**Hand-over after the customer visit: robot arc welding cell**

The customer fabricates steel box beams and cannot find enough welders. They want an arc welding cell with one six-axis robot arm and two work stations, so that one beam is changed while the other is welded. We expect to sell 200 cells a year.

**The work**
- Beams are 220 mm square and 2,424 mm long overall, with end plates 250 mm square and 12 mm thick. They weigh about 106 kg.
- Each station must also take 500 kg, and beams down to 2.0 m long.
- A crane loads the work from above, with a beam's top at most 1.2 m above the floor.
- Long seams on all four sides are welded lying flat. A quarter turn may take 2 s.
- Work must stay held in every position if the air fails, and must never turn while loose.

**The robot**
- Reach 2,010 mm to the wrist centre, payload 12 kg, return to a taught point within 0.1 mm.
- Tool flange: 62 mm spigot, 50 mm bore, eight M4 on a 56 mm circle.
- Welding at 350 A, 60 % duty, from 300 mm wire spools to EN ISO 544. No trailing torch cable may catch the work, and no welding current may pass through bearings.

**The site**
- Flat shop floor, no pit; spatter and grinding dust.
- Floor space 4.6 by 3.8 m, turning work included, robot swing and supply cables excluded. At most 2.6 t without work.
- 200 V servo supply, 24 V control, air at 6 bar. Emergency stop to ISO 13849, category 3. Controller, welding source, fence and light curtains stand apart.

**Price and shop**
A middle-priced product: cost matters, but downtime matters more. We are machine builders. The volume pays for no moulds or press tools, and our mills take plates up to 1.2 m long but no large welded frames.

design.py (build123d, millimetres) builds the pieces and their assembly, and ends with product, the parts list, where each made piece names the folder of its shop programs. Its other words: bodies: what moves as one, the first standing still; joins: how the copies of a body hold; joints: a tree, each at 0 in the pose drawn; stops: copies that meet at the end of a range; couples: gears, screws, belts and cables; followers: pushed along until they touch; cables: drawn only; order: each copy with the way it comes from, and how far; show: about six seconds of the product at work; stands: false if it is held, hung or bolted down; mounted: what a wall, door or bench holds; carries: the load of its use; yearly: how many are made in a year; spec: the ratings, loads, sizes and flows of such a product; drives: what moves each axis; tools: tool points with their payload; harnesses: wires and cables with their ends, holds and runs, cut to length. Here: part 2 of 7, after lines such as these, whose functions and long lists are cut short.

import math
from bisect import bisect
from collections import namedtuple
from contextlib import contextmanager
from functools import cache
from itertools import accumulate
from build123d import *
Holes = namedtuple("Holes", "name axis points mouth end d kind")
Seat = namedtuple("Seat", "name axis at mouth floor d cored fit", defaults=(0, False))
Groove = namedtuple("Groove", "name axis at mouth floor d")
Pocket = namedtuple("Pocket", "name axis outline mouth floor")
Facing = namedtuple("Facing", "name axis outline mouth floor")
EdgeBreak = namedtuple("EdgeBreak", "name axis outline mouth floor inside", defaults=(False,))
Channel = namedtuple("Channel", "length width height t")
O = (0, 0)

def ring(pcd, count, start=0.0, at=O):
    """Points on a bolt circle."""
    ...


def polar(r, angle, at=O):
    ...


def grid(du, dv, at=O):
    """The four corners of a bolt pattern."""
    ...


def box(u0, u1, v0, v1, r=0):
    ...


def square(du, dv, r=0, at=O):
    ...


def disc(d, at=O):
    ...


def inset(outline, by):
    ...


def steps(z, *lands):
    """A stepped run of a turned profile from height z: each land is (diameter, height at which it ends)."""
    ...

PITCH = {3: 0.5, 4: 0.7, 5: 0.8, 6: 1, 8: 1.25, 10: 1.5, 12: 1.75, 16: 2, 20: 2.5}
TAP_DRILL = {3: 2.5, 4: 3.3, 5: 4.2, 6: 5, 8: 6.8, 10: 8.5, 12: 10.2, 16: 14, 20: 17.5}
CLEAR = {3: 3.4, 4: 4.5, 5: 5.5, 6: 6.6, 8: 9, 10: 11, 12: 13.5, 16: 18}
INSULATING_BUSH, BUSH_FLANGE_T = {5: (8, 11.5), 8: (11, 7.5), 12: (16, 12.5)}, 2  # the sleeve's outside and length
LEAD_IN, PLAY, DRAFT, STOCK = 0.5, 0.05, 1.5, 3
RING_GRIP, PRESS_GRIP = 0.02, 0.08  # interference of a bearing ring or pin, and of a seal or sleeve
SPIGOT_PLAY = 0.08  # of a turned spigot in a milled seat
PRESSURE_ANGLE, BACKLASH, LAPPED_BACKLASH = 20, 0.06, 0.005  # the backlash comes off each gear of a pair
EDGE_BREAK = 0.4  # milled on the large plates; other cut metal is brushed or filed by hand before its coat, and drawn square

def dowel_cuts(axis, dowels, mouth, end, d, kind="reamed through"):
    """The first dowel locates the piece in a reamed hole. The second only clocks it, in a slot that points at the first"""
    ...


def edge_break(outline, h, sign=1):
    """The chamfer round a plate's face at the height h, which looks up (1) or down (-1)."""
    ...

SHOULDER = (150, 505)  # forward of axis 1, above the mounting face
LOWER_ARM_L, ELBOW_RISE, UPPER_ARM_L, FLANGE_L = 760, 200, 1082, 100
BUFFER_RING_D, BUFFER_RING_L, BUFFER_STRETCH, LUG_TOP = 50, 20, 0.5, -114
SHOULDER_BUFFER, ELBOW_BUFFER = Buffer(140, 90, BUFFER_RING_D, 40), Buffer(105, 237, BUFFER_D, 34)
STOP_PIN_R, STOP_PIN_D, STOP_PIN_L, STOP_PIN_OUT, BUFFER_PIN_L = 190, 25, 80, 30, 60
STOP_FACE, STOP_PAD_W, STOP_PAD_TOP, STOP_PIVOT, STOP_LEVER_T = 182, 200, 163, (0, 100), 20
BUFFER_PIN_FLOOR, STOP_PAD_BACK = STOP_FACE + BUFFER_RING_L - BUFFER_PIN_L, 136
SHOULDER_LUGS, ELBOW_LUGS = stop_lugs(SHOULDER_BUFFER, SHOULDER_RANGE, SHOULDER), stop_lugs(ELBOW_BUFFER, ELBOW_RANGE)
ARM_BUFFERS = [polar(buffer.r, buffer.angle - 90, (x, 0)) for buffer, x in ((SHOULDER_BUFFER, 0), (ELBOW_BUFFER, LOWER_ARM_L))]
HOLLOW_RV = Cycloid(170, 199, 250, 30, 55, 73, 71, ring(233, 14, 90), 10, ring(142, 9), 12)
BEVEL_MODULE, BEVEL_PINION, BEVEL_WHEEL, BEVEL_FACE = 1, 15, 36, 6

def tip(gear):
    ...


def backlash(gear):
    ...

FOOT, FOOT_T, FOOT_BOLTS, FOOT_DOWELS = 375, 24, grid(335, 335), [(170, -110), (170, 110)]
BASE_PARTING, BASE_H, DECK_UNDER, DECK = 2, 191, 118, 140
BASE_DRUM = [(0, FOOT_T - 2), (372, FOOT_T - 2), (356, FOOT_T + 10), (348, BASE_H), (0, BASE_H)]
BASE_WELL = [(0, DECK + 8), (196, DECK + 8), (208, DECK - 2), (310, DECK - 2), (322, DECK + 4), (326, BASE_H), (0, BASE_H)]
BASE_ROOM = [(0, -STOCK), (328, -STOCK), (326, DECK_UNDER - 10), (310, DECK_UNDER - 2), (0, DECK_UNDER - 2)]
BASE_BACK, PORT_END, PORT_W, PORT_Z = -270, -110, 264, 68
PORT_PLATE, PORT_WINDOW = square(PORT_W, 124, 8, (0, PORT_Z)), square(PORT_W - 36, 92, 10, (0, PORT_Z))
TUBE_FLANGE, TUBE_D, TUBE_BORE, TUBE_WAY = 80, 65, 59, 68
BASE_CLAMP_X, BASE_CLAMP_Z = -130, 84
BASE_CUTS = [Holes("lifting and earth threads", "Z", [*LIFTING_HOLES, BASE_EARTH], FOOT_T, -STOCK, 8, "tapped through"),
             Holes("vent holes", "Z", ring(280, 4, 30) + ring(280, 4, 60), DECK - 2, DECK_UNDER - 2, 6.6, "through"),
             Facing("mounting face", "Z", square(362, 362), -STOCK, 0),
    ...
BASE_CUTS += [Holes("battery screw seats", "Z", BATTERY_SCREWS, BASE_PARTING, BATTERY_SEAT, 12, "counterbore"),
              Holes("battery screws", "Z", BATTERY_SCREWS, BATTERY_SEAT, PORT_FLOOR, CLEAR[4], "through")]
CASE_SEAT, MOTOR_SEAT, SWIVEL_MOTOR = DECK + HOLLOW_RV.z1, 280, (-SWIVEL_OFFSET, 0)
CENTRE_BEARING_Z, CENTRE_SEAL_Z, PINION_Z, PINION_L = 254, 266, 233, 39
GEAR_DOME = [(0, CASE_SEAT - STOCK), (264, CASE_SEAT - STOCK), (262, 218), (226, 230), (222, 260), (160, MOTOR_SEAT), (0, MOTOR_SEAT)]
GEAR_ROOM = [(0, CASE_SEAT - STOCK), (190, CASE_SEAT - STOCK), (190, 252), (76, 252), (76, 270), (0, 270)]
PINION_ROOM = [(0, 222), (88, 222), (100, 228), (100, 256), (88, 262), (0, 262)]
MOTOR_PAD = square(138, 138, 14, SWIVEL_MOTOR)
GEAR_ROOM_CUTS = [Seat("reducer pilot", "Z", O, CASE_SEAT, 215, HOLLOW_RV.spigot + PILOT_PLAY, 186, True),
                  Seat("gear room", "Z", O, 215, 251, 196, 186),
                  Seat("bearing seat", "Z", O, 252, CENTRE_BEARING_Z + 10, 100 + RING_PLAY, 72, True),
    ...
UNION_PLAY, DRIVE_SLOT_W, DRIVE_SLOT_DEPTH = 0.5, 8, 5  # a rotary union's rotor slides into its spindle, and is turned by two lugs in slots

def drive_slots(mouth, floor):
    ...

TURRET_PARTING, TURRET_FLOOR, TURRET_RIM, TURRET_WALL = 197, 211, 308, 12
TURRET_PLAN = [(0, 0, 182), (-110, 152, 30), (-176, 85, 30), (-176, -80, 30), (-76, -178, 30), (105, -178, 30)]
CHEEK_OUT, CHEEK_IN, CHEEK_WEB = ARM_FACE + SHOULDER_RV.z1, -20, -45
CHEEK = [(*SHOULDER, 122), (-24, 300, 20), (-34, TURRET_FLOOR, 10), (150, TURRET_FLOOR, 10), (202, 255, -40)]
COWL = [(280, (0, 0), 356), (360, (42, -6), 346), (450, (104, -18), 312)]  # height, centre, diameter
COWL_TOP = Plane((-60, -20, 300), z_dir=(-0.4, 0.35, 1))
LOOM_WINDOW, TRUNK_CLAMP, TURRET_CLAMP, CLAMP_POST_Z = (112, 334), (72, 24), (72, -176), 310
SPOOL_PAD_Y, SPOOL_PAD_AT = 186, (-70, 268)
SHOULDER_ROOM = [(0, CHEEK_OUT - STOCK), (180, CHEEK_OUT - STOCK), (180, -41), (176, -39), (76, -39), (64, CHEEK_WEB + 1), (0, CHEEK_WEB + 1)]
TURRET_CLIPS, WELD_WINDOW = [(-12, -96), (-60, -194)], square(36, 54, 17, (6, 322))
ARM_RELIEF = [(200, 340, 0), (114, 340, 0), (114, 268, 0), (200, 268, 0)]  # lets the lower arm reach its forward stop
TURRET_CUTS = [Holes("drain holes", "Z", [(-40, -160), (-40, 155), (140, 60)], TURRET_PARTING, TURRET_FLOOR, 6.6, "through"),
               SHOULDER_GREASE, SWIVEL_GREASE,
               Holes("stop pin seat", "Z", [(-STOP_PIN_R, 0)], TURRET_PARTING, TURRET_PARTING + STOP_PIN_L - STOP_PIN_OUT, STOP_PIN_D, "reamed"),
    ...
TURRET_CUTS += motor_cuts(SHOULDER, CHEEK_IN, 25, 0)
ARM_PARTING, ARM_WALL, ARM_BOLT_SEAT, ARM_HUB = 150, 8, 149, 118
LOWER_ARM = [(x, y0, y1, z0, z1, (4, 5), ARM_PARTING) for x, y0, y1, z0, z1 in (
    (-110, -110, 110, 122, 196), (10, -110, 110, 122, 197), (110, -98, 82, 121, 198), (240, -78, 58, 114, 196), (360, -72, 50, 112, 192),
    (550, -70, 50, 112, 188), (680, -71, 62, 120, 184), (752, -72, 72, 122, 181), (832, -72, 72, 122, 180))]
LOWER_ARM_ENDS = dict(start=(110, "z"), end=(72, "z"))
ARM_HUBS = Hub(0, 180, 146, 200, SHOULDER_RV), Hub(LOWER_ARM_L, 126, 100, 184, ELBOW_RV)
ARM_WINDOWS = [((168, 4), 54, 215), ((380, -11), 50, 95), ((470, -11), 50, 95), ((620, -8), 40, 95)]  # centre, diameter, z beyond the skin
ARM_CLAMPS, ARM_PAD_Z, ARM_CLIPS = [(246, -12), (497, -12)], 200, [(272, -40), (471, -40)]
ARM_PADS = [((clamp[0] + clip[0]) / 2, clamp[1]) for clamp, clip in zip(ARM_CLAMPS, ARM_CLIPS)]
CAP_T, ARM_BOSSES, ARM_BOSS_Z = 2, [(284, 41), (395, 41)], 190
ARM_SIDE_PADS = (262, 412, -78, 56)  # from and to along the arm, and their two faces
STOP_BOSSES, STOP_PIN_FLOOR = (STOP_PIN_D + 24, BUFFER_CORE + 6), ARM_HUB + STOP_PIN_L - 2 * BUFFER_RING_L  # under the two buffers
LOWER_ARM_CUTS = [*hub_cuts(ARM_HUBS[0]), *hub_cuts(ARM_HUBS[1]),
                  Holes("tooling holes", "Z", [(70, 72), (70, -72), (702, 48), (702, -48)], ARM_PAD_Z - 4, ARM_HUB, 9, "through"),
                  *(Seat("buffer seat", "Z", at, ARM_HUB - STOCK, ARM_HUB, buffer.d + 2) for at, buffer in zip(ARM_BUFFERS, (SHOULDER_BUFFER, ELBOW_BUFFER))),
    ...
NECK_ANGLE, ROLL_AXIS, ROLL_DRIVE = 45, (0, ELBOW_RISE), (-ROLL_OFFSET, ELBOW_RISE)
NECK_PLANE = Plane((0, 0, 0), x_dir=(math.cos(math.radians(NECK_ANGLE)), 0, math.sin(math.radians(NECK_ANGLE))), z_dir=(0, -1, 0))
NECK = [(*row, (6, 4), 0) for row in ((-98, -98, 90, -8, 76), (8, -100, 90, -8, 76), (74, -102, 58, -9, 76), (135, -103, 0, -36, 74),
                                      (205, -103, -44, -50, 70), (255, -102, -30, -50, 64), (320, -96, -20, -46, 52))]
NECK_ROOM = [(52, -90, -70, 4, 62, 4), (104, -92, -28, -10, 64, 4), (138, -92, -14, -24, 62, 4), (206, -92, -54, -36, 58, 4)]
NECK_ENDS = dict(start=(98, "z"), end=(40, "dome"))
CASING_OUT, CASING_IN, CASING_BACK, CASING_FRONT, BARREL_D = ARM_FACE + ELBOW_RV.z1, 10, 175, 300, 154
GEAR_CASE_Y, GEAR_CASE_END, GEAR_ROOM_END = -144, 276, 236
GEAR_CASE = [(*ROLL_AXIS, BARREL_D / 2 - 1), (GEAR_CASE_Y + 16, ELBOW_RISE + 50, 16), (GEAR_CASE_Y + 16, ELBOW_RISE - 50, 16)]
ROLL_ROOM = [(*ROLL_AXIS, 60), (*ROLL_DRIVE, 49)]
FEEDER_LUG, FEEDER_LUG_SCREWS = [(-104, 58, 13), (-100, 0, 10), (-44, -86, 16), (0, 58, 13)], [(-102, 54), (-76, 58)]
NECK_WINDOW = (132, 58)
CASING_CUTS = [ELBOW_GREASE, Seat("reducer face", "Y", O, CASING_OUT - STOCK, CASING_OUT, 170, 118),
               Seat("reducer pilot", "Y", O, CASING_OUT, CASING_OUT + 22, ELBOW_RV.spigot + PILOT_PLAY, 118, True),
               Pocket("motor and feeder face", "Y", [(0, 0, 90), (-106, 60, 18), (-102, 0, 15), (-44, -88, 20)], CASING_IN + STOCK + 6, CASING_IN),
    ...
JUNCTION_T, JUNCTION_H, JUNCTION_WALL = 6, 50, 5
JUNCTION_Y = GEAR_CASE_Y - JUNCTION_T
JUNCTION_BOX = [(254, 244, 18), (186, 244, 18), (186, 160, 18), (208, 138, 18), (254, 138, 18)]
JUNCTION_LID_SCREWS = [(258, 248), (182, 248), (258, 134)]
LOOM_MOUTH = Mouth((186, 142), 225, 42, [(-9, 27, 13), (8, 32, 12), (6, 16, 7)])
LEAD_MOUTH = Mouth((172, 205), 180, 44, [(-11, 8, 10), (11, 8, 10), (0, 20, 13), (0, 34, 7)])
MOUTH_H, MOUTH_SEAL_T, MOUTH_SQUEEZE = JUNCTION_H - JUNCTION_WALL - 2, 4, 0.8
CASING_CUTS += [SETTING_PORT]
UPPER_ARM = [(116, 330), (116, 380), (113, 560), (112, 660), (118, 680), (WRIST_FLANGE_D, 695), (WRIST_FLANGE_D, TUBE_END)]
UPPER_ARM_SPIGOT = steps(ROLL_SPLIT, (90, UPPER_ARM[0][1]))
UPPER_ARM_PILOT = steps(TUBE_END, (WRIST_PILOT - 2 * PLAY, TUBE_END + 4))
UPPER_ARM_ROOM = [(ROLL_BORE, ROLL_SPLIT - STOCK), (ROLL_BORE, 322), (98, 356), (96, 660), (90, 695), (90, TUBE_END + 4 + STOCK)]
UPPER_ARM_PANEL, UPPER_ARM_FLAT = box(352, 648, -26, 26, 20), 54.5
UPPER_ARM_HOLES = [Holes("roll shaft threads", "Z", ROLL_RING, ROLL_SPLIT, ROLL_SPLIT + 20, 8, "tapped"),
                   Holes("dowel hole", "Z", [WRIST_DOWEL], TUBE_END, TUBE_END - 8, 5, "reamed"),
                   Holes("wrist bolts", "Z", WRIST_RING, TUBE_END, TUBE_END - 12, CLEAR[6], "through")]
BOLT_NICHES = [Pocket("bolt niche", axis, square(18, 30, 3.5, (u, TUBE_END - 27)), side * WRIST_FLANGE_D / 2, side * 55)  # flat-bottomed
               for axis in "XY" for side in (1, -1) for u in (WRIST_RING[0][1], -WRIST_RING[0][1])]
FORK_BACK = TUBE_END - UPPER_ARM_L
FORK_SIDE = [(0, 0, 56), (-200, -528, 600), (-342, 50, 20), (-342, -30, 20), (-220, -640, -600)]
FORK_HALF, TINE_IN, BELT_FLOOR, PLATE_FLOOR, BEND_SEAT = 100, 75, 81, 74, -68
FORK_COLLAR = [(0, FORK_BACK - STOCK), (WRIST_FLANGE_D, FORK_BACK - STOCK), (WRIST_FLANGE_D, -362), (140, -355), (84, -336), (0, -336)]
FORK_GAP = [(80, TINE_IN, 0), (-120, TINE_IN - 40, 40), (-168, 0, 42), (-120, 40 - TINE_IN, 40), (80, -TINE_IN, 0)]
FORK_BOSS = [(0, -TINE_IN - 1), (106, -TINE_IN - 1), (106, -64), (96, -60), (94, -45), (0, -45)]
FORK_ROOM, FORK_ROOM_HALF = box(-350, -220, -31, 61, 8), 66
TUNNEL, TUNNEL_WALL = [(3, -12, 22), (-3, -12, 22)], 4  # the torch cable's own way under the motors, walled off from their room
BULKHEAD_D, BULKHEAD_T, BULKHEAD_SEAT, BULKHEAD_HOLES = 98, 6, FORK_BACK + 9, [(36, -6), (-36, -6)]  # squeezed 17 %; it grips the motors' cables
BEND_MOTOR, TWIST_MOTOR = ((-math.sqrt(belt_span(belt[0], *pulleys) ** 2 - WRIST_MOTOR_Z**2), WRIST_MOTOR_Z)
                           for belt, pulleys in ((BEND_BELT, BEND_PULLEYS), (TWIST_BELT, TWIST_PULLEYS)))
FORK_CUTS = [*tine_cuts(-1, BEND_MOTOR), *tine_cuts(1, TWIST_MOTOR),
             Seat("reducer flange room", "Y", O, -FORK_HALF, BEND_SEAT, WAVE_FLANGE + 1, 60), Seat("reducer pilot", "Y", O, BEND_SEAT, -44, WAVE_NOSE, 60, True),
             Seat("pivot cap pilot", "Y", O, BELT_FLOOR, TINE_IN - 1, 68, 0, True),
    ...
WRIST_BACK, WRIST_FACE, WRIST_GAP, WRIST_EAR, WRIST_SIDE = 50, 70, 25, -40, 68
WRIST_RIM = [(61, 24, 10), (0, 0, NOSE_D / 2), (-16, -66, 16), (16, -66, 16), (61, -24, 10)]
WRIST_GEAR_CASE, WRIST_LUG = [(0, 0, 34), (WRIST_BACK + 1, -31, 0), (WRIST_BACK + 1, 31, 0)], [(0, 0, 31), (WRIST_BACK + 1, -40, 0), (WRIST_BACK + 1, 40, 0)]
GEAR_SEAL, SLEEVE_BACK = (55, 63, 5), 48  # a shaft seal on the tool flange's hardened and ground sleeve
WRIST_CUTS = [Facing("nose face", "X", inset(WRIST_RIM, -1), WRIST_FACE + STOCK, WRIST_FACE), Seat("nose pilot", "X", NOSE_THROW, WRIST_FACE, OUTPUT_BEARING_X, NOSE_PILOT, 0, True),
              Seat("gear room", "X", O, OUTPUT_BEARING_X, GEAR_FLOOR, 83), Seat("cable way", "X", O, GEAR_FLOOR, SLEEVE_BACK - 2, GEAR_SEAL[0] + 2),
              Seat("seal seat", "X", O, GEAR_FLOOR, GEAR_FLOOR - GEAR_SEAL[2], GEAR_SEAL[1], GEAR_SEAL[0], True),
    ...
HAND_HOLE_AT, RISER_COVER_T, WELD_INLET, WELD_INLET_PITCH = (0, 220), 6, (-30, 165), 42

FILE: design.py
LEAD_CLAMP_AT = (WELD_INLET[0], 175)
CLEANER_AT, POST_W, POST_H, POST_BORES = (1440, -20), 80, 900, grid(40, 40)
POST_PLATE, POST_PLATE_T, POST_ANCHORS = square(190, 160, 10), 12, grid(150, 120)
SPARE_SPOOL_AT = (1470, 330)

# ---- Stations: x from the middle of the beam
STATION_X, STATION_Y, TABLE_Z, COLUMN_FACE = -145, 1100, 1040, 1530
BED_START, BED_L, BED_W, RAIL_W, RAIL_H, BED_WALL = -1805, 4030, 560, 100, 120, 5
FOOT_FIRST, FOOT_PITCH, BED_FOOT, FOOT_ANCHOR, HEAD_TIE_X = -1715, 1280, Channel(110, 135, 100, 10), (15, 0), -1380
LEVELLING_SCREW = (-28, 0)  # in each foot; the bed is levelled on these and then grouted
DECK_START, BED_DECK, DECK_TOP = -730, Channel(2685, BED_W + 12, 230, 6), 245
DECK_MIDDLE, DECK_SCREWS_X, DECK_SCREW_Z = DECK_START + BED_DECK.length / 2, [650 * k for k in range(-2, 3)], 102
WAY_L, WAY_T, WAY_PITCH, WAY_Y = 1070, 23, 60, (BED_W - RAIL_W) / 2
COLUMN_W, COLUMN_D, COLUMN_TOP, PLATE_T, SHELL_T, COLUMN_FOOT_T = 440, 260, 1273, 12, 5, 18
COLUMN_FOOT_L, COLUMN_BOLTS, COLUMN_BOLT_WAY = 300, grid(180, 510), 20
EYE_BOLTS = [(0, -160), (0, 160)]  # they lift the bare column; with its fixture on, a third sling goes round the fixture's upper tube
# A row of threads and the foot's slots let the tailstock be set to any length of work. Its foot has a toe that reaches far under the fixture,
# so that it stands and slides with its bolts out
TAIL_TOE = 230
# Ways, soles and spindle seats are milled before welding, so the spindles are brought into line at erection: four jack screws in each foot set height and tilt,
# two eccentric pins in a way's groove set it sideways and square, 1.5 mm each way. Shims go under the bolts as needed, none at the nominal size
GUIDE_PIN_X, GUIDE_PIN_Y, GUIDE_PIN_D, GUIDE_PIN_OUT, GUIDE_PIN_THROW, GUIDE_PIN_TOP = 95, 195, 12, 5, (1.5, 0), 38
GUIDE_PIN = steps(-GUIDE_PIN_OUT, (16, GUIDE_PIN_TOP - 10), (13, GUIDE_PIN_TOP)), []
GUIDE_PIN_NOSE = [(GUIDE_PIN_D - 2 * LEAD_IN, -GUIDE_PIN_OUT), (GUIDE_PIN_D, LEAD_IN - GUIDE_PIN_OUT), (GUIDE_PIN_D, 2)]
GUIDE_PIN_FLATS = [Pocket("spanner flat", "Z", square(24, 8, 3.5, (0, side * 9)), GUIDE_PIN_TOP, GUIDE_PIN_TOP - 8) for side in (1, -1)]
JACK_X, JACK_Y = 125, 237
WAY_HOLES = [Holes("column threads", "Z", [(WAY_PITCH * k, COLUMN_BOLTS[0][1] - WAY_Y) for k in range(-8, 9)], WAY_T, 0, 16, "tapped through")]
WAY_GROOVE = Pocket("guide groove", "Z", square(WAY_L - 20, GUIDE_PIN_D + SPIGOT_PLAY, 4.5, (0, GUIDE_PIN_Y - WAY_Y)), WAY_T, WAY_T - GUIDE_PIN_OUT - 1)
WAY_PLAN = square(WAY_L, RAIL_W, 4)
WAY_EDGES = [edge_break(WAY_PLAN, WAY_T), EdgeBreak("groove edges", "Z", WAY_GROOVE.outline, WAY_T, WAY_T - EDGE_BREAK, True)]
HEAD_Z, TAIL_Z = RAIL_H + WAY_T + COLUMN_FOOT_T, DECK_TOP + WAY_T + COLUMN_FOOT_T
GUIDE_PINS = {foot: [(x, GUIDE_PIN_Y) for x in (-GUIDE_PIN_X, GUIDE_PIN_X + toe)] for foot, toe in ((HEAD_Z, 0), (TAIL_Z, TAIL_TOE))}
JACK_SCREWS = {HEAD_Z: grid(2 * JACK_X, 2 * JACK_Y), TAIL_Z: [(x, side * JACK_Y) for x in (-25, JACK_X + TAIL_TOE) for side in (1, -1)]}
COLUMN_EARTH, COLUMN_CLIP_Z = (-25, 250), -450
COLUMN_CLIPS = {HEAD_Z: {"signal": (115, 5), "red": (75, 10), "encoder": (25, 7), "power": (-25, 14), "blue": (-90, 10)},  # y and bore, by the column's foot
                TAIL_Z: {"signal": (66, 5), "red": (30, 10), "return": (-12, 15), "blue": (-54, 10)}}
HEAD_RING, TAIL_RING, UNION_SCREWS = ring(292, 8, 22.5), ring(192, 6), ring(132, 2, 90)
TERMINAL_BOX_AT = (10, 60)
TERMINAL_BOX_SCREWS = ring(96, 2, 0, TERMINAL_BOX_AT)
COLUMN_TOP_HOLES = [Holes("eyebolt threads", "Z", EYE_BOLTS, PLATE_T, 0, 12, "tapped through"), Holes("box threads", "Z", TERMINAL_BOX_SCREWS, PLATE_T, 0, 5, "tapped through")]
HOOD, HOOD_TOP, HOOD_DEPTH = Channel(870, COLUMN_W + 4, 115, 2), 1260, 80
SERVICE_OPENING, SERVICE_SCREWS, CABLE_SLOT = square(550, 340, 30, (-105, 0)), grid(460, 366, (-105, 0)), square(70, 110, 20, (-330, 0))
HOOD_SCREWS_Z, HOOD_SCREW_IN = (480, 1170), 22
BUTTON_BOX, BUTTON_Z, BUTTON_SCREWS_X, BUTTONS_X = (280, 75, 72), 780, (-75, 75), (-96, -48, 48, 96)
BUTTON_CLIP_Z, BUTTON_CABLE_D = 660, 8
AIR_SET_AT, AIR_SET_PITCH, AIR_SET_OUT, AIR_SET_PORT = (28, 425), 66, 44, 66  # filter-regulator and lubricator, on the robot's side of a headstock
AIR_SET_SCREWS = [(0, 42), (0, -42)]
HEAD_HOUSING_D, HEAD_HOUSING_T, SPOT_FACE = 320, 22, 1  # both spindle housings sit in a spot face of their column
TABLE_GREASE = Holes("grease ways", "Z", [(57, 33), (57, -33)], MOTOR_SEAT, GEAR_ROOM[2][1], 8, "tapped through")
HEAD_HOUSING_CUTS = [Holes("column threads", "Z", HEAD_RING[:3] + HEAD_RING[5:], CASE_SEAT + HEAD_HOUSING_T, CASE_SEAT - STOCK, 8, "tapped through"),
                     Facing("column face", "Z", box(-190, 164, -164, 164), CASE_SEAT - STOCK, CASE_SEAT - SPOT_FACE),
                     Seat("reducer face", "Z", O, CASE_SEAT - SPOT_FACE, CASE_SEAT, HOLLOW_RV.flange + 2, 186),
                     Facing("motor face", "Z", box(-190, 86, -86, 86), MOTOR_SEAT + STOCK, MOTOR_SEAT), *GEAR_ROOM_CUTS,
                     Seat("tube way", "Z", O, MOTOR_SEAT, CENTRE_SEAL_Z + 9, TUBE_WAY), TABLE_GREASE,
                     Holes("blind column threads", "Z", HEAD_RING[3:5], CASE_SEAT - SPOT_FACE, CASE_SEAT + 20, 8, "tapped"),
                     Holes("union threads", "Z", UNION_SCREWS, MOTOR_SEAT + STOCK, 252, 6, "tapped through")]

# ---- Tail spindle and fixtures: x from the column's face toward the beam, about the table's axis
SPINDLE_FACE, TAIL_BACK, TAIL_HOUSING_D, TAIL_FLANGE_D = 43, -130, 150, 215
FELT_D, FELT_T, FELT_SEAT, SPINDLE_COLLAR = 128, 8, 14.5, 21  # squeezed 19 %
TAIL_HOUSING = steps(TAIL_BACK, (TAIL_HOUSING_D, -SPOT_FACE), (TAIL_FLANGE_D, 16)), steps(TAIL_BACK, (115 - RING_GRIP, -85), (104, -9), (115 - RING_GRIP, FELT_SEAT), (FELT_D, 16))
TAIL_HOUSING_HOLES = [Holes("column screws", "Z", TAIL_RING, 16, -SPOT_FACE, CLEAR[10], "through"), Holes("union threads", "Z", UNION_SCREWS, TAIL_BACK, TAIL_BACK + 12, 6, "tapped"),
                      Holes("grease way", "X", [(0, -47)], TAIL_HOUSING_D / 2, 50, 8, "tapped through")]
TAIL_SPINDLE = steps(TAIL_BACK + 1, (75 + RING_GRIP, 16), (86, SPINDLE_COLLAR), (HOLLOW_RV.carrier - 0.04, SPINDLE_FACE)), steps(TAIL_BACK + 1, (TUBE_BORE, -60), (TUBE_BORE + 2, SPINDLE_FACE))
TAIL_SPINDLE_HOLES = [Holes("faceplate threads", "Z", HOLLOW_RV.out_ring, SPINDLE_FACE, SPINDLE_COLLAR, 12, "tapped through")]
TAIL_SPINDLE_SLOTS = drive_slots(TAIL_BACK + 1, TAIL_BACK + 1 + DRIVE_SLOT_DEPTH)
# A laminate disc and bushed bolts insulate each faceplate from its spindle, so that no bearing or reducer carries welding current
FACEPLATE_D, FACEPLATE_X, INSULATOR_D, INSULATOR_FACE = 400, (38, 61), 182, SPINDLE_FACE + 5
INSULATOR = (steps(FACEPLATE_X[0], (INSULATOR_D - SPIGOT_PLAY, INSULATOR_FACE)),
             steps(FACEPLATE_X[0], (HOLLOW_RV.carrier + PLAY, SPINDLE_FACE), (TUBE_FLANGE, SPINDLE_FACE + 3), (TUBE_BORE, INSULATOR_FACE)))
INSULATOR_HOLES = [Holes("spindle bolts", "Z", HOLLOW_RV.out_ring, INSULATOR_FACE, SPINDLE_FACE, CLEAR[12], "through")]
FACEPLATE = steps(FACEPLATE_X[0], (FACEPLATE_D, FACEPLATE_X[1])), steps(FACEPLATE_X[0], (INSULATOR_D, INSULATOR_FACE), (TUBE_BORE + 6, FACEPLATE_X[1]))
FIXTURE_BOLTS, FIXTURE_DOWELS = grid(220, 110), ring(230, 2)
# At the tail, twin brushes in an insulating holder take the current from a copper ring on the faceplate's back, at 22 A a square centimetre
SLIP_RING, SLIP_RING_T, SLIP_RING_SCREWS = (204, 332), 4, ring(224, 6)
BRUSH_AT, BRUSH, BRUSH_HOLDER_D, BRUSH_SCREWS, BRUSH_FLANGE_T, BRUSH_STUD = (-143, 0), (40, 20), 64, ring(88, 2, 90), 8, -52
# A sprung pad on the same face holds the empty tail fixture where the beam left it: 900 N give 50 N m, against 27 N m of unbalance
BRAKE_AT, BRAKE_D, BRAKE_BACK, BRAKE_FLOOR, BRAKE_FLANGE_T, BRAKE_SCREWS = polar(184, 135), 38, -80, -68, 6, ring(52, 3)
BRAKE_NOSE, BRAKE_PAD_D, BRAKE_PAD_L, SPRING_SEAT_T = 28, 28, 32, 4
BRAKE_SPRING = dict(wire=5, outer=27, active_coils=7, free_length=68.5, fitted_length=58)
BRAKE_HOUSING = steps(BRAKE_BACK, (BRAKE_D, 0), (66, BRAKE_FLANGE_T), (BRAKE_D, BRAKE_NOSE)), []
BRAKE_HOUSING_HOLES = [Holes("spring room", "Z", [O], BRAKE_NOSE, BRAKE_FLOOR, BRAKE_PAD_D, "counterbore"),
                       Holes("screw holes", "Z", BRAKE_SCREWS, BRAKE_FLANGE_T, 0, CLEAR[6], "through"),
                       Holes("setting thread", "Z", [O], BRAKE_BACK, BRAKE_FLOOR, 12, "tapped through")]
BRAKE_PAD = steps(0, (BRAKE_PAD_D - 0.2, BRAKE_PAD_L)), []
FACEPLATE_HOLES = [Holes("spindle bolts", "Z", HOLLOW_RV.out_ring, FACEPLATE_X[1], INSULATOR_FACE, INSULATING_BUSH[12][0], "through"),
                   Holes("fixture threads", "Z", [p[::-1] for p in FIXTURE_BOLTS], FACEPLATE_X[1], FACEPLATE_X[0], 12, "tapped through"),
                   Holes("dowel holes", "Z", [p[::-1] for p in FIXTURE_DOWELS], FACEPLATE_X[1], FACEPLATE_X[1] - PLATE_T, 10, "reamed"),
                   Holes("slip ring threads", "Z", SLIP_RING_SCREWS, FACEPLATE_X[0], FACEPLATE_X[0] + 10, 4, "tapped")]
FIXTURE_BACK_CUTS = [Holes("bolt holes", "Z", FIXTURE_BOLTS, 0, PLATE_T, CLEAR[12], "through"), *dowel_cuts("Z", FIXTURE_DOWELS, 0, PLATE_T, 10)]
FIXTURE_L, FIXTURE_H, FIXTURE_TUBE, GUIDE_Z = 880, 300, (80, 60, 8), 120
FIXTURE_BACK = FACEPLATE_X[1] + PLATE_T
RAIL_SEAT = Facing("rail seat", "Z", square(FIXTURE_L + 2, FIXTURE_TUBE[1] - 4), 1, 0)
FIXTURE_FRONT = FIXTURE_BACK + FIXTURE_TUBE[0] - RAIL_SEAT.mouth
GUIDE_L, GUIDE_W, GUIDE_H, GUIDE_PITCH, CARRIAGE_H, CARRIAGE_SCREWS = 876, 20, 17.5, 60, 30, grid(36, 32)  # profile rail, size 20 of ISO 12090
CARRIAGE_PITCH = 125
GUIDE_SCREWS = [(GUIDE_PITCH * k, 0) for k in range(-7, 8)]
VALVE_BLOCK, VALVE_X, VALVE_SCREWS, HOSE_CLIP_Y = (44, 80, 32), FIXTURE_BACK + FIXTURE_TUBE[0] / 2, ring(100, 2, 90), 240
RAIL_GUARD, RAIL_GUARD_T, RAIL_GUARD_Y = box(-166, 166, -30, 28, 4), 4, 274  # four lips keep spatter off the rails
RAIL_GUARD_SCREWS = [(u, -22) for u in (-130, 0, 130)]
FIXTURE_TUBE_HOLES = [Holes("guard threads", "Y", [(y + u, v) for y in (RAIL_GUARD_Y, -RAIL_GUARD_Y) for u, v in RAIL_GUARD_SCREWS],
                            FIXTURE_TUBE[1] / 2, FIXTURE_TUBE[1] / 2 - FIXTURE_TUBE[2], 5, "tapped through"),
                      Holes("rail threads", "Z", GUIDE_SCREWS, 0, RAIL_SEAT.mouth - FIXTURE_TUBE[2], 5, "tapped through"),
                      Holes("clip threads", "Z", ring(2 * HOSE_CLIP_Y, 2), FIXTURE_BACK - FIXTURE_FRONT, FIXTURE_BACK - FIXTURE_FRONT + FIXTURE_TUBE[2], 5, "tapped through"),
                      Holes("valve threads", "Y", [(v, VALVE_X - FIXTURE_FRONT) for _, v in VALVE_SCREWS], FIXTURE_TUBE[1] / 2, FIXTURE_TUBE[1] / 2 - FIXTURE_TUBE[2], 5, "tapped through")]
SCREW_X, SCREW_D, SCREW_LEAD, JOURNAL_D, END_BEARING_L = 125, 20, 4, 15, 22
END_PLATE = [(160, 144, 6), (62, 144, 6), (46, 52, -10), (44, 36, 6), (44, -36, 6), (46, -52, -10), (62, -144, 6), (160, -144, 6),
             (162, -16, 4), (SCREW_X, 0, -12), (162, 16, 4)]
AIR_MOTOR_SCREWS, END_BEARING_SCREWS = ring(128, 2, 90), ring(64, 2, 90)
FRAME_STUD = (SCREW_X, -112)
END_PLATE_HOLES = [Holes("motor, bearing and strap threads", "Z", [FRAME_STUD, *((SCREW_X + u, v) for u, v in AIR_MOTOR_SCREWS + END_BEARING_SCREWS)], PLATE_T, 0, 8, "tapped through")]
BEAM_L, BEAM_W, BEAM_DROP, BEAM_END = 2400, 220, 70, 250
BEAM_X = COLUMN_FACE - BEAM_L / 2 - PLATE_T
BEAM_TOP, BEAM_UNDER = BEAM_END / 2 - BEAM_DROP, -BEAM_END / 2 - BEAM_DROP
JAW_BACK, JAW_Y, JAW_T, NUT_L, NUT_SCREWS = FIXTURE_FRONT + CARRIAGE_H, 185, 20, 40, ring(48, 2, 90)
# A laminate sheet behind each jaw plate, and bushed screws, keep the welding current out of carriages and screw nuts
JAW_INSULATOR_T = 3
JAW_FRONT, CARRIAGES_Y = JAW_BACK + JAW_INSULATOR_T + PLATE_T, (JAW_Y, JAW_Y - CARRIAGE_PITCH)
JAW_PLATE = [(67, 152, 8), (-56, 152, 8), (-76, 156, -6), (-152, 142, 8), (-152, -142, 8), (-76, -156, -6), (-56, -152, 8), (67, -152, 8)]
JAW = [(JAW_FRONT, -158, 0), (275, -168, -10), (297, -218, 12), (323, -218, 12), (325, 80, 10), (304, 291, 14), (290, 291, 14), (204, 174, -10), (JAW_FRONT, 158, 0)]
JAW_EYE, JAW_RIBS_Z = (258, 60), (-70, 0)
JAW_PAD, JAW_PAD_T, JAW_PAD_AT, JAW_PAD_PITCH = (30, 220), 10, (320, -BEAM_DROP), 190  # bare copper, where the welding current leaves the work
JAW_IN = BEAM_END / 2 + JAW_PAD_T
# An inductive sensor on each jaw looks at the back of the end plate's rim, and sees it only when the jaw has closed on it
PART_SENSOR_AT, PART_SENSOR_OUT, PART_SENSOR_L, JAW_CLIP = (288, -35), 20, 52, (244, 186)
PART_SENSOR_SCREWS = ring(30, 2, 90)
JAW_HOLES = [Holes("pad screws", "Z", ring(JAW_PAD_PITCH, 2, 90, JAW_PAD_AT), JAW_T, 0, CLEAR[8], "through"),
             Holes("sensor screws", "Z", [(PART_SENSOR_AT[0] + u, PART_SENSOR_AT[1] + v) for u, v in PART_SENSOR_SCREWS], JAW_T, 0, CLEAR[5], "through"),
             Holes("clip thread", "Z", [JAW_CLIP], JAW_T, 0, 5, "tapped through")]
JAW_PAD_HOLES = [Holes("threads", "Z", ring(JAW_PAD_PITCH, 2, 90), JAW_PAD_T, 0, 8, "tapped through")]
# An upright cylinder on each jaw presses the end plate onto the rest under it; it takes plates 230 to 305 high
CYLINDER_BORE, CYLINDER_W, CYLINDER_L, CYLINDER_ROD, CYLINDER_SCREWS = 63, 76, 129, 16, grid(56.5, 56.5)  # compact cylinder, ISO 21287
CYLINDER_STROKE, CYLINDER_LIFT, CYLINDER_CAP, PISTON_T = 80, 60, 20, 16
HOLD_DOWN_AT, SHELF_Z, THRUST_PAD = (BEAM_X + PLATE_T / 2, JAW_IN - CYLINDER_W / 2 - 1), 146, (40, 16)
SHELF = box(-60, 40, -CYLINDER_W / 2 - 1, CYLINDER_W / 2 + 1, 4)
SHELF_HOLES = [Holes("cylinder screws", "Z", CYLINDER_SCREWS, PLATE_T, 0, CLEAR[8], "through")]
ROD_END = BEAM_TOP + THRUST_PAD[1] - SHELF_Z - PLATE_T
JAW_TRAVEL, JAW_OPEN, BEAM_LIFT = FIXTURE_L / 2 - END_BEARING_L - JAW_Y - NUT_L / 2, 100, 700
FIXTURE_UNDER = -FIXTURE_H / 2
BEAM_END_PLAY, JAW_STUDS = 3, [(55, -GUIDE_Z), (55, GUIDE_Z)]
REST = [(FIXTURE_BACK - 10, FIXTURE_UNDER, 0), (FIXTURE_BACK, FIXTURE_UNDER - 30, 10), (300, BEAM_UNDER - 12, 10), (345, BEAM_UNDER - 12, 10), (355, BEAM_UNDER, 0),
        (BEAM_X - BEAM_END_PLAY, BEAM_UNDER, 0), (BEAM_X - BEAM_END_PLAY - 10, FIXTURE_UNDER - 4, 0),
        (FIXTURE_FRONT + 16, FIXTURE_UNDER - 4, 0), (FIXTURE_FRONT, FIXTURE_UNDER, 0)]  # two to a fixture, behind the jaws

# ======== Features

WAY = {"X": Vector(1, 0, 0), "Y": Vector(0, 1, 0), "Z": Vector(0, 0, 1)}
CUT, KEEP = Mode.SUBTRACT, Mode.INTERSECT
HANGING = (Align.CENTER, Align.CENTER, Align.MAX)


def level(axis, h):
    """The sketch plane across an axis at the coordinate h."""
    return {"X": Plane.YZ.offset(h), "Y": Plane.XZ.offset(-h), "Z": Plane.XY.offset(h)}[axis]


def spot(axis, at, h):
    return Vector({"X": (h, *at), "Y": (at[0], h, at[1]), "Z": (*at, h)}[axis])


def toward(axis, at, h, sign=1):
    """A place whose z runs along the axis, or against it."""
    return Location(Plane(spot(axis, at, h), x_dir=WAY["Y" if axis == "X" else "X"], z_dir=WAY[axis] * sign))


def strands(outline):
    """The straight runs of an outline, each from one circle to the next."""
    runs = []
    for (u0, v0, r0), (u1, v1, r1) in zip(outline, [*outline[1:], outline[0]]):
        heading = math.atan2(v1 - v0, u1 - u0) - math.asin((r1 - r0) / math.hypot(u1 - u0, v1 - v0))
        out = Vector(math.sin(heading), -math.cos(heading))
        runs.append((Vector(u0, v0) + out * r0, Vector(u1, v1) + out * r1))
    return runs


def sketch(plane, outline):
    with BuildSketch(plane) as drawn:
        if len(outline) == 1:
            with Locations(outline[0][:2]):
                Circle(outline[0][2])
        else:
            runs = strands(outline)
            with BuildLine():
                for (start, end), (onward, _) in zip(runs, [*runs[1:], runs[0]]):
                    Line(start, end)
                    if (onward - end).length > 1e-6:
                        TangentArc(end, onward, tangent=end - start)
            make_face()
    return drawn.sketch


def slab(outline, h0, h1, axis="Z", mode=Mode.ADD, draft=0):
    """Extrudes an outline from h0 to h1; with draft it narrows on the way."""
    face, way = sketch(level(axis, h0), outline).face(), WAY[axis] * math.copysign(1, h1 - h0)
    return extrude(face if face.normal_at().dot(way) > 0 else -face, abs(h1 - h0), taper=draft, mode=mode)


def rod(d, h0, h1, axis="Z", at=O, mode=Mode.ADD, draft=0):
    return slab(disc(d, at), h0, h1, axis, mode, draft)


def turned(profile, axis="Z", at=O, mode=Mode.ADD):
    """Revolves a closed profile about an axis."""
    across = WAY["Y" if axis == "X" else "X"]
    with BuildSketch(Plane(spot(axis, at, 0), x_dir=across, z_dir=across.cross(WAY[axis]))) as half:
        Polygon(*[(d / 2, h) for d, h in profile], align=None)
    return revolve(half.sketch, Axis(spot(axis, at, 0), WAY[axis]), mode=mode)


def contour(outside, inside):
    """The closed profile of a turned piece, with a lead-in on every square outer corner."""
    points = [*outside, *(inside[::-1] or [(0, outside[-1][1]), (0, outside[0][1])])]
    corners, profile = [Vector(d / 2, h) for d, h in points], []
    for before, here, after in zip([corners[-1], *corners], corners, [*corners[1:], corners[0]]):
        a, b = here - before, after - here
        size = min(LEAD_IN, 0.3 * a.length, 0.3 * b.length)
        square_corner = here.X > 0 and a.normalized().cross(b.normalized()).Z > 0.999
        profile += [here - a.normalized() * size, here + b.normalized() * size] if square_corner else [here]
    return [(2 * p.X, p.Y) for p in profile]


def bores(points, d, mouth, end, axis="Z", mode=CUT):
    with Locations(*[toward(axis, p, mouth, math.copysign(1, mouth - end)) for p in points]):
        Cylinder(d / 2, abs(mouth - end), align=HANGING, mode=mode)


def pilot(holes):
    """Diameter and depth of the drilled hole under a thread or a reamed fit."""
    depth = abs(holes.mouth - holes.end)
    return (TAP_DRILL[holes.d], depth + 2 * PITCH[holes.d]) if "tapped" in holes.kind else (round(holes.d) - (0.2 if holes.d <= 13 else 0.5), depth + 1)


def machine(cuts):
    """Takes faces, seats, pockets and holes out of the piece in hand."""
    for cut in cuts:
        if isinstance(cut, Holes):
            bores(cut.points, cut.d, cut.mouth, cut.end, cut.axis)
            if cut.kind == "tapped":
                d, depth = pilot(cut)
                bores(cut.points, d, cut.mouth, cut.mouth + math.copysign(depth, cut.end - cut.mouth), cut.axis)
        elif isinstance(cut, Seat):
            lead = [(cut.d + 2 * LEAD_IN, cut.mouth), (cut.d, cut.mouth + math.copysign(LEAD_IN, cut.floor - cut.mouth))] if cut.fit else [(cut.d, cut.mouth)]
            turned([(0, cut.mouth), *lead, (cut.d, cut.floor), (0, cut.floor)], cut.axis, cut.at, CUT)
        elif isinstance(cut, Groove):
            rod(cut.d, cut.mouth, cut.floor, cut.axis, cut.at, CUT)
        elif isinstance(cut, EdgeBreak):
            rim = sketch(level(cut.axis, cut.mouth), cut.outline).wire()
            chamfer([edge for edge in edges() if rim.distance_to(edge @ 0.5) < 1e-3], EDGE_BREAK)
        else:
            slab(cut.outline, cut.mouth, cut.floor, cut.axis, CUT)


def flank(module, count, thinned, shift=0.0, addendum=1.0):
    """Radius and half tooth angle at the root and at three points of an involute flank."""
    pitch, angle = module * count / 2, math.radians(PRESSURE_ANGLE)
    base, root, top = pitch * math.cos(angle), pitch + module * (shift - 1.25), pitch + module * (shift + addendum)
    half = (module * (math.pi / 2 + 2 * shift * math.tan(angle)) - thinned) / (2 * pitch) + math.tan(angle) - angle
    low = max(base, root + 0.2 * module)
    return [(r, half - math.tan(math.acos(base / max(r, low))) + math.acos(base / max(r, low))) for r in (root, low, (low + top) / 2, top)]


def teeth(gear):
    """Cuts the gaps of a spur gear, leaving a tooth on +x."""
    side, step, edges = flank(gear.module, gear.teeth, backlash(gear), gear.shift, 1.1), 360 / gear.teeth, []
    for k in range(gear.teeth):
        up, down, onward = ([Vector(r, 0, gear.z0).rotate(Axis.Z, n * step + way * math.degrees(a)) for r, a in side] for n, way in ((k, -1), (k, 1), (k + 1, -1)))
        edges += [Edge.make_line(*up[:2]), Edge.make_three_point_arc(*up[1:]), Edge.make_line(up[3], down[3]),
                  Edge.make_three_point_arc(*down[:0:-1]), Edge.make_line(down[1], down[0]), Edge.make_line(down[0], onward[0])]
    gaps = Face(Wire.make_circle(tip(gear) / 2 + 1, level("Z", gear.z0)), [Wire(edges)])
    extrude(gaps, gear.z1 - gear.z0, dir=WAY["Z"], clean=False, mode=CUT)


def bevel_teeth(count, mate, back):
    """A straight bevel gear whose apex is the origin, with a tooth on +x and its back at z = back."""
    cone, length = math.atan2(count, mate), BEVEL_MODULE * math.hypot(count, mate) / 2
    virtual, toe = count / math.cos(cone), 1 - BEVEL_FACE / length
    heel = Plane((0, 0, length / math.cos(cone)), x_dir=(math.cos(cone), 0, -math.sin(cone)), z_dir=(math.sin(cone), 0, math.cos(cone)))
    side = [(r * math.cos(a), r * math.sin(a)) for r, a in flank(BEVEL_MODULE, virtual, 2 * LAPPED_BACKLASH)]
    root = heel.from_local_coords((side[0][0], 0))
    side[0] = (side[0][0] - 0.4, side[0][1])
    corners = [heel.from_local_coords(p) for p in [*side, *[(u, -v) for u, v in side[::-1]]]]
    turned([(0, root.Z * toe), (2 * root.X * toe, root.Z * toe), (2 * root.X, root.Z), (2 * root.X, back), (0, back)])
    tooth = Solid.make_loft([Wire.make_polygon([p * f for p in corners]) for f in (toe + 0.01, 0.99)], ruled=True)
    with PolarLocations(0, count):
        add(tooth)


def key_top(shaft, key):
    """Height of a DIN 6885 key above its shaft's axis."""
    return shaft / 2 + 0.4 * key


def keyway(shaft, key, h0, h1):
    slab(box(0, key_top(shaft, key) + 0.1, -key / 2, key / 2), h0, h1, mode=CUT)


def channel(size):
    """A sheet bent to a U along x, web on z = 0, with an inside radius of 1.5 thicknesses."""
    w, h, t, r = size.width / 2, size.height, size.t, 1.5 * size.t
    u, v = w - t - r, t + r
    slab([(w, h, 0), (w - t, h, 0), (u, v, -r), (-u, v, -r), (t - w, h, 0), (-w, h, 0), (-u, v, r + t), (u, v, r + t)], -size.length / 2, size.length / 2, "X")


def box_tube(w, h, wall, h0, h1, axis="Z", at=O):
    slab(square(w, h, 2 * wall, at), h0, h1, axis)
    slab(square(w - 2 * wall, h - 2 * wall, wall, at), h0, h1, axis, CUT)


def section(x, y0, y1, z0, z1, n, mid, slope, side):
    """The outline across X at x: y0 to y1 wide at height mid, z0 to z1 high. n: 2 an ellipse, 3 full, 6 nearly square; (above, below) if they differ. Both halves lean in from mid by slope, the draft."""
    y, half, edges = (y0 + y1) / 2, (y1 - y0) / 2, []
    for high, power in zip((z1 - mid, z0 - mid), n if isinstance(n, tuple) else (n, n)):
        if abs(high) < 1e-6:
            edges.append(Edge.make_line((x, y1, mid), (x, y0, mid)))
            continue
        lean = min(slope * abs(high), 0.6 * half)
        turns = [k * math.pi / 400 for k in range(401)]
        rise = [abs(math.sin(t)) ** (2 / power) if 0 < k < 400 else 0 for k, t in enumerate(turns)]
        fine = [Vector(x, y + (half - lean * r) * math.copysign(abs(math.cos(t)) ** (2 / power), math.cos(t)), mid + high * r) for t, r in zip(turns, rise)]
        run = [0, *accumulate((b - a).length for a, b in zip(fine, fine[1:]))]
        spots = [(bisect(run, s := run[-1] * k / 12) - 1, s) for k in range(1, 12)]
        points = [fine[0], *(fine[i] + (fine[i + 1] - fine[i]) * ((s - run[i]) / (run[i + 1] - run[i])) for i, s in spots), fine[-1]]
        ways = [Vector(0, -lean, way * high).normalized() * (run[-1] / 12) for way in (1, -1)]
        edges.append(Edge.make_spline(points, ways, parameters=list(range(13)), scale=False))
    return Wire([edges[side < 0], Edge.make_line((x, y0, mid), (x, y1, mid))] if side else edges)


def rounded(s, depth, how):
    """Rows that close the end s over depth: a "dome", a barrel about "y" or "z" (which narrows at its tip, for draft), or "flat" with an edge of that radius."""
    x, y0, y1, z0, z1, n, mid = s
    y, out = (y0 + y1) / 2, []
    for f in (0.12, 0.2, 0.3, 0.4, 0.5, 0.6, 0.7, 0.8, 0.87, 0.93, 0.97, 0.99, 1):
        fy, fz = {"dome": (f, f), "y": (1, f), "z": (f, 1 - (1 - f) ** 4 * 1.3), "flat": (1, 1)}[how]
        edge = abs(depth) * (1 - f) * (how == "flat")
        out.append((x + depth * (1 - math.sqrt(1 - f * f)), y + (y0 - y) * fy + edge, y + (y1 - y) * fy - edge, mid + (z0 - mid) * fz + edge, mid + (z1 - mid) * fz - edge, n, mid))
    return out


def even(rows):
    """Rows at even steps, on curves that pass through the given ones and never overshoot them: a loft through uneven sections bulges."""
    flat = [(*r[:5], *(r[5] if isinstance(r[5], tuple) else (r[5], r[5])), r[6]) for r in rows]
    steps = [math.hypot(b[0] - a[0], max(abs(v - u) for u, v in zip(a[1:5], b[1:5]))) for a, b in zip(flat, flat[1:])]
    rates = [[(v - u) / h for u, v in zip(a, b)] for a, b, h in zip(flat, flat[1:], steps)]
    slopes = [rates[0], *([2 * p * q / (p + q) if p * q > 0 else 0 for p, q in zip(a, b)] for a, b in zip(rates, rates[1:])), rates[-1]]
    out, count = [], min(max(round(sum(steps) / 15), 20), 40)
    for i in range(count):
        s, k = i * sum(steps) / (count - 1), 0
        while k < len(steps) - 1 and s > steps[k]:
            s, k = s - steps[k], k + 1
        t, h = s / steps[k], steps[k]
        r = [(1 + 2 * t) * (1 - t) ** 2 * a + t * (1 - t) ** 2 * h * p + t * t * (3 - 2 * t) * b + t * t * (t - 1) * h * q for a, b, p, q in zip(flat[k], flat[k + 1], slopes[k], slopes[k + 1])]
        out.append((*r[:5], (r[5], r[6]), r[7]))
    return out


def laid(rows, wall, start, end, past):
    rows = [(*r[:5], r[5] if len(r) > 5 else 2.5, r[6] if len(r) > 6 else (r[3] + r[4]) / 2) for r in rows]
    if wall:
        slope = lambda k, i: (rows[min(k + 1, len(rows) - 1)][i] - rows[max(k - 1, 0)][i]) / (rows[min(k + 1, len(rows) - 1)][0] - rows[max(k - 1, 0)][0])
        rows = [(r[0], *(r[i] + wall * math.hypot(1, slope(k, i)) * (1 if i % 2 else -1) for i in range(1, 5)), *r[5:]) for k, r in enumerate(rows)]
    for way, how in ((1, start), (-1, end)):
        first, rest = (rows[0], rows[1:]) if way > 0 else (rows[-1], rows[-2::-1])
        first = (first[0] + way * (wall if how else -past * bool(wall)), *first[1:])
        rows = ((rounded(first, way * max(how[0] - wall, 1), how[1]) if how else [first]) + rest)[::way]
    return even(rows)

def body(rows, wall=0.0, start=None, end=None, side=0, past=1.0, draft=1.5, at=Plane.XY):
    """A smooth solid along X through rows (x, y0, y1, z0, z1, n, mid); n and mid may be left off; mid = z0 (a flat bottom) is for solid bodies with square or dome ends only.
    start, end: (depth, "dome", "y", "z" or "flat") closes that end inside the first or last x, round or with an edge radius, and the next row lies further in than depth; None cuts it square and leaves it open.
    With wall: the room inside, which runs past an open end. side: 1 or -1 gives only what lies above or below mid; a room then reaches 1 past it, so that a half shell is the one less the other. at: where X, Y and Z lie."""
    rows = [(*r[:6], r[6] - side * bool(wall)) for r in laid(rows, wall, start, end, past)]
    near = [(rows[max(k - 1, 0)], rows[min(k + 1, len(rows) - 1)]) for k in range(len(rows))]
    steep = [min(math.hypot(1, max(abs(b[1] - a[1]), abs(b[2] - a[2])) / (b[0] - a[0])), 4) for a, b in near]
    return Solid.make_loft([at * section(*r, math.tan(math.radians(draft)) * s, side) for r, s in zip(rows, steep)])


# ======== The robot's castings


@cache
def base_casting():
    with BuildPart() as base:
        slab(square(FOOT, FOOT, 20), BASE_PARTING, FOOT_T, draft=DRAFT)
        slab(square(360, 360, 14), BASE_PARTING, -STOCK, draft=DRAFT)
        turned(BASE_DRUM)
        slab(box(BASE_BACK - 20, -80, -PORT_W / 2 - 6, PORT_W / 2 + 6, 12), BASE_PARTING, DECK - 4, draft=DRAFT)
        split(bisect_by=level("X", BASE_BACK))
        turned(BASE_WELL, mode=CUT)
        slab(box(STOP_PAD_BACK - 2, FOOT / 2 - 1, -STOP_PAD_W / 2, STOP_PAD_W / 2, 6), FOOT_T - 2, STOP_PAD_TOP, draft=1.1)  # pad of the swivel stop
        turned(BASE_ROOM, mode=CUT)
        slab(PORT_WINDOW, BASE_BACK, PORT_END, "X", CUT)
        slab(box(STOP_PAD_BACK, STOP_FACE - 8, -20, 20, 6), STOP_PIVOT[1] - 20, DECK_UNDER)
        slab(square(22, 70, 8, (BASE_CLAMP_X, 0)), BASE_CLAMP_Z, DECK_UNDER)
    return base.part


@cache
def make_base():
    with BuildPart() as base:
        add(base_casting())
        machine(BASE_CUTS)
    return base.part


@cache
def turret_casting():
    with BuildPart() as cowl:  # the wall that sweeps from the rim up round the shoulder motor
        loft([sketch(level("Z", z), disc(d, at)) for z, at, d in COWL])
        loft([sketch(level("Z", z), disc(d - 2 * TURRET_WALL, at)) for z, at, d in COWL], mode=CUT)
        split(bisect_by=COWL_TOP, keep=Keep.BOTTOM)
        split(bisect_by=level("Y", CHEEK_WEB - 8), keep=Keep.BOTTOM)
    with BuildPart() as cheek:
        slab(CHEEK, CHEEK_OUT + 2, CHEEK_WEB, "Y")
        fillet(cheek.faces().sort_by(Axis.Y)[0].edges(), 7)
        turned([(0, CHEEK_OUT - STOCK), (224, CHEEK_OUT - STOCK), (228, CHEEK_OUT + 3), (238, CHEEK_WEB - 1), (226, -28), (200, CHEEK_IN + STOCK), (0, CHEEK_IN + STOCK)], "Y", SHOULDER)
    with BuildPart() as turret:
        slab(TURRET_PLAN, TURRET_PARTING, TURRET_RIM, draft=DRAFT)
        slab(inset(TURRET_PLAN, TURRET_WALL), TURRET_RIM, TURRET_FLOOR, mode=CUT)
        turned(GEAR_DOME)
        slab(MOTOR_PAD, TURRET_FLOOR - 1, MOTOR_SEAT + STOCK)
        add(cheek.part)
        add(cowl.part)
        slab(ARM_RELIEF, LUG_TOP + 4, -220, "Y", CUT)
        slab(square(22, 70, 8, TRUNK_CLAMP), 255, CLAMP_POST_Z)
        slab(square(68, 22, 8, TURRET_CLAMP), TURRET_FLOOR - 1, CLAMP_POST_Z)
        bores(TURRET_CLIPS, 18, CLAMP_POST_Z, TURRET_FLOOR - 1, mode=Mode.ADD)
        rod(2 * STOP_PIN_D, TURRET_PARTING, TURRET_PARTING + 66, at=(-STOP_PIN_R, 0))
        bores(SHOULDER_LUGS, SHOULDER_BUFFER.lug, LUG_TOP, CHEEK_WEB - 10, "Y", Mode.ADD)
        slab(square(96, 70, 10, SPOOL_PAD_AT), SPOOL_PAD_Y, SPOOL_PAD_Y - 24, "Y")
        turned(GEAR_ROOM, mode=CUT)
        turned(PINION_ROOM, at=SWIVEL_MOTOR, mode=CUT)
        turned(SHOULDER_ROOM, "Y", SHOULDER, CUT)
        slab(square(68, 50, 24, LOOM_WINDOW), CHEEK_OUT, CHEEK_WEB, "Y", CUT)
        slab(WELD_WINDOW, CHEEK_OUT, CHEEK_WEB, "Y", CUT)
    return turret.part


@cache
def make_turret():
    with BuildPart() as turret:
        add(turret_casting())
        machine(TURRET_CUTS)
    return turret.part


@cache
def lower_arm_skin():
    with BuildPart() as arm:
        add(body(LOWER_ARM, **LOWER_ARM_ENDS))
        for hub in ARM_HUBS:
            turned([(0, ARM_HUB - STOCK), (hub.d - 2, ARM_HUB - STOCK), (hub.d + 2, ARM_PARTING), (hub.d - 2, hub.top + STOCK), (0, hub.top + STOCK)], at=(hub.x, 0))
            rod(hub.well + 3, hub.top + STOCK, ARM_BOLT_SEAT + STOCK, at=(hub.x, 0), mode=CUT, draft=DRAFT)
        for at, d in zip(ARM_BUFFERS, STOP_BOSSES):
            rod(d, ARM_PARTING, ARM_HUB - STOCK, at=at, draft=2)
        for at in ARM_PADS:
            slab(square(60, 76, 10, at), 170, ARM_PAD_Z, draft=3)
        for at in ARM_BOSSES:
            rod(28, ARM_PARTING, ARM_BOSS_Z, at=at, draft=3)
        for z in (ARM_PARTING - 26, ARM_PARTING + 30):  # side pads for a user's brackets
            slab(box(*ARM_SIDE_PADS, 12), ARM_PARTING, z, draft=3)
    return arm.part


def arm_windows():
    for at, d, z in ARM_WINDOWS:
        rod(d + 4, ARM_PARTING, z, at=at, draft=3)


@cache
def lower_arm_room():
    with BuildPart() as room:
        add(body(LOWER_ARM, ARM_WALL, **LOWER_ARM_ENDS))
        slab(box(ARM_HUBS[0].d / 2 + 4, LOWER_ARM_L - ARM_HUBS[1].d / 2 - 4, -120, 120), 100, 210, mode=KEEP)
        bores(ARM_BUFFERS[1:], STOP_BOSSES[1] - 4, ARM_PARTING - 2, ARM_HUB - STOCK)
        arm_windows()
        slab([(*ARM_BUFFERS[0], STOP_BOSSES[0] / 2 - 2), (ARM_HUBS[0].d / 2 - 4, 0, 8)], ARM_HUB - STOCK, STOP_PIN_FLOOR + 12, mode=CUT)  # the stop pin's boss, ribbed to the hub
    return room.part


@cache
def make_lower_arm():
    with BuildPart() as arm:
        add(lower_arm_skin())
        add(lower_arm_room(), mode=CUT)
        machine(LOWER_ARM_CUTS)
    return arm.part


@cache
def elbow_casing_skin():
    with BuildPart() as flanks:
        for y in (GEAR_CASE_Y - 1, BARREL_D / 2):
            slab(box(CASING_BACK - 2 * STOCK, GEAR_CASE_END, 100, 300), 0, y, "Y", draft=DRAFT)
    with BuildPart() as gear_case:
        slab(GEAR_CASE, CASING_BACK - 10, CASING_FRONT, "X")
        add(flanks.part, mode=KEEP)
    with BuildPart() as casing:
        add(body(NECK, at=NECK_PLANE, **NECK_ENDS))
        turned([(0, CASING_OUT - STOCK), (162, CASING_OUT - STOCK), (174, 0), (172, CASING_IN + STOCK), (0, CASING_IN + STOCK)], "Y")
        for y in (-56, CASING_IN + STOCK):
            slab(FEEDER_LUG, 0, y, "Y", draft=3)
        for at in ELBOW_LUGS:
            turned([(0, LUG_TOP), (ELBOW_BUFFER.lug - 0.5, LUG_TOP), (ELBOW_BUFFER.lug + 4.3, 0), (ELBOW_BUFFER.lug + 3, CASING_IN - 2), (0, CASING_IN - 2)], "Y", at)
        add(gear_case.part)
        turned([(0, CASING_BACK + 4), (BARREL_D - 6, CASING_BACK + 4), (BARREL_D, CASING_BACK + 14), (BARREL_D, CASING_FRONT + STOCK), (0, CASING_FRONT + STOCK)], "X", ROLL_AXIS)
    return casing.part


@cache
def elbow_casing_room():
    with BuildPart() as room:
        slab(ROLL_ROOM, CASING_BACK - 10, GEAR_ROOM_END, "X")
        rod(118, GEAR_ROOM_END, CASING_FRONT + STOCK, "X", ROLL_AXIS)
        slab(box(-124, 0, ELBOW_RISE - 46, ELBOW_RISE + 46, 30), GEAR_ROOM_END, GEAR_CASE_END - 12, "X")
        turned([(0, -100), (120, -100), (124, CASING_OUT + 19), (124, CASING_OUT + 25), (152, CASING_OUT + 30), (152, -16), (0, -16)], "Y")
        add(body(NECK_ROOM, at=NECK_PLANE, start=(14, "dome"), end=(20, "dome")))
        turned([(0, -95), (36, -95), (46, 0), (38, 60), (0, 60)], "Y", NECK_WINDOW)
    return room.part


@cache
def make_elbow_casing():
    with BuildPart() as casing:
        add(elbow_casing_skin())
        add(elbow_casing_room(), mode=CUT)
        machine(CASING_CUTS)
    return casing.part


def upper_arm_flats():
    for side in (1, -1):
        slab([(v, u, r) for u, v, r in UPPER_ARM_PANEL[::-1]], side * (UPPER_ARM_FLAT + 5), side * UPPER_ARM_FLAT, "X", CUT, draft=30)


@cache
def make_upper_arm():
    with BuildPart() as arm:
        turned(contour([*UPPER_ARM_SPIGOT, *UPPER_ARM, *UPPER_ARM_PILOT], []))
        turned([(0, UPPER_ARM_ROOM[0][1]), *UPPER_ARM_ROOM, (0, UPPER_ARM_ROOM[-1][1])], mode=CUT)
        upper_arm_flats()
        machine(BOLT_NICHES + UPPER_ARM_HOLES)
    return arm.part


@cache
def fork_skin():
    with BuildPart() as fork:
        for side in (1, -1):
            slab(FORK_SIDE, 0, side * (FORK_HALF + STOCK), "Y", draft=1.1)
            slab(inset(FORK_SIDE, 14), side * (FORK_HALF + STOCK), side * (BELT_FLOOR + STOCK), "Y", CUT, draft=3)
        turned(FORK_COLLAR, "X")
    return fork.part


@cache
def fork_room():
    with BuildPart() as room:
        slab(FORK_GAP, -80, 90)
        turned(FORK_BOSS, "Y", mode=CUT)
        rod(64, -BELT_FLOOR - STOCK, 0, "Y")
        slab(FORK_ROOM, -FORK_ROOM_HALF, FORK_ROOM_HALF, "Y")
        rod(90, FORK_BACK - STOCK, -348, "X")
        for side, motor in ((-1, BEND_MOTOR), (1, TWIST_MOTOR)):
            slab(square(57, 48, 4, (motor[0] + 4.5 * side, motor[1] - 2)), 0, side * (BELT_FLOOR + STOCK), "Y")
        slab([*inset(TUNNEL, -TUNNEL_WALL), (-24, -47, 0), (24, -47, 0)], BULKHEAD_SEAT - STOCK, -215, "X", CUT)
        slab(TUNNEL, FORK_BACK, -190, "X")
    return room.part


@cache
def make_fork():
    with BuildPart() as fork:
        add(fork_skin())
        add(fork_room(), mode=CUT)
        machine(FORK_CUTS)
    return fork.part


@cache
def wrist_body_casting():
    with BuildPart() as wrist:
        slab(WRIST_RIM, WRIST_FACE + STOCK, WRIST_BACK, "X", draft=DRAFT)
        rod(GEAR_SEAL[1] + 9, WRIST_BACK, SLEEVE_BACK - 1, "X")
        slab(WRIST_GEAR_CASE, WRIST_GAP, WRIST_SIDE + 2, "Y")
        slab(WRIST_LUG, -WRIST_GAP - 6, WRIST_EAR - 2, "Y")
    return wrist.part


@cache
def make_wrist_body():
    with BuildPart() as wrist:
        add(wrist_body_casting())
        machine(WRIST_CUTS)
    return wrist.part


JUNCTION_COVER_HOLES = [Holes("screw holes", "Y", JUNCTION_LID_SCREWS, JUNCTION_Y - JUNCTION_H, JUNCTION_Y, CLEAR[5], "through")]


@cache
def junction_cover_casting():
    top = JUNCTION_Y - JUNCTION_H
    with BuildPart() as room:
        slab(inset(JUNCTION_BOX, JUNCTION_WALL + 1), JUNCTION_Y, top + JUNCTION_WALL, "Y")
        bores(JUNCTION_LID_SCREWS, 17, top, JUNCTION_Y, "Y")
    with BuildPart() as cover:
        slab(JUNCTION_BOX, JUNCTION_Y, top, "Y", draft=2)
        fillet(cover.faces().sort_by(Axis.Y)[0].edges(), JUNCTION_WALL)
        add(room.part, mode=CUT)
        for mouth in (LOOM_MOUTH, LEAD_MOUTH):
            slab([(*polar(r, mouth.angle, mouth.at), mouth.width / 2) for r in (15, -12)], JUNCTION_Y, JUNCTION_Y - MOUTH_H, "Y", CUT, draft=2)
    return cover.part


@cache
def make_junction_cover():
    with BuildPart() as cover:
        add(junction_cover_casting())
        machine(JUNCTION_COVER_HOLES)
    return cover.part


# ======== The robot's turned and milled pieces


def lathe_piece(blank, holes=(), gear=None):
    with BuildPart() as piece:
        turned(contour(*blank))
        if gear:
            teeth(gear)
        machine(holes)
    return piece.part
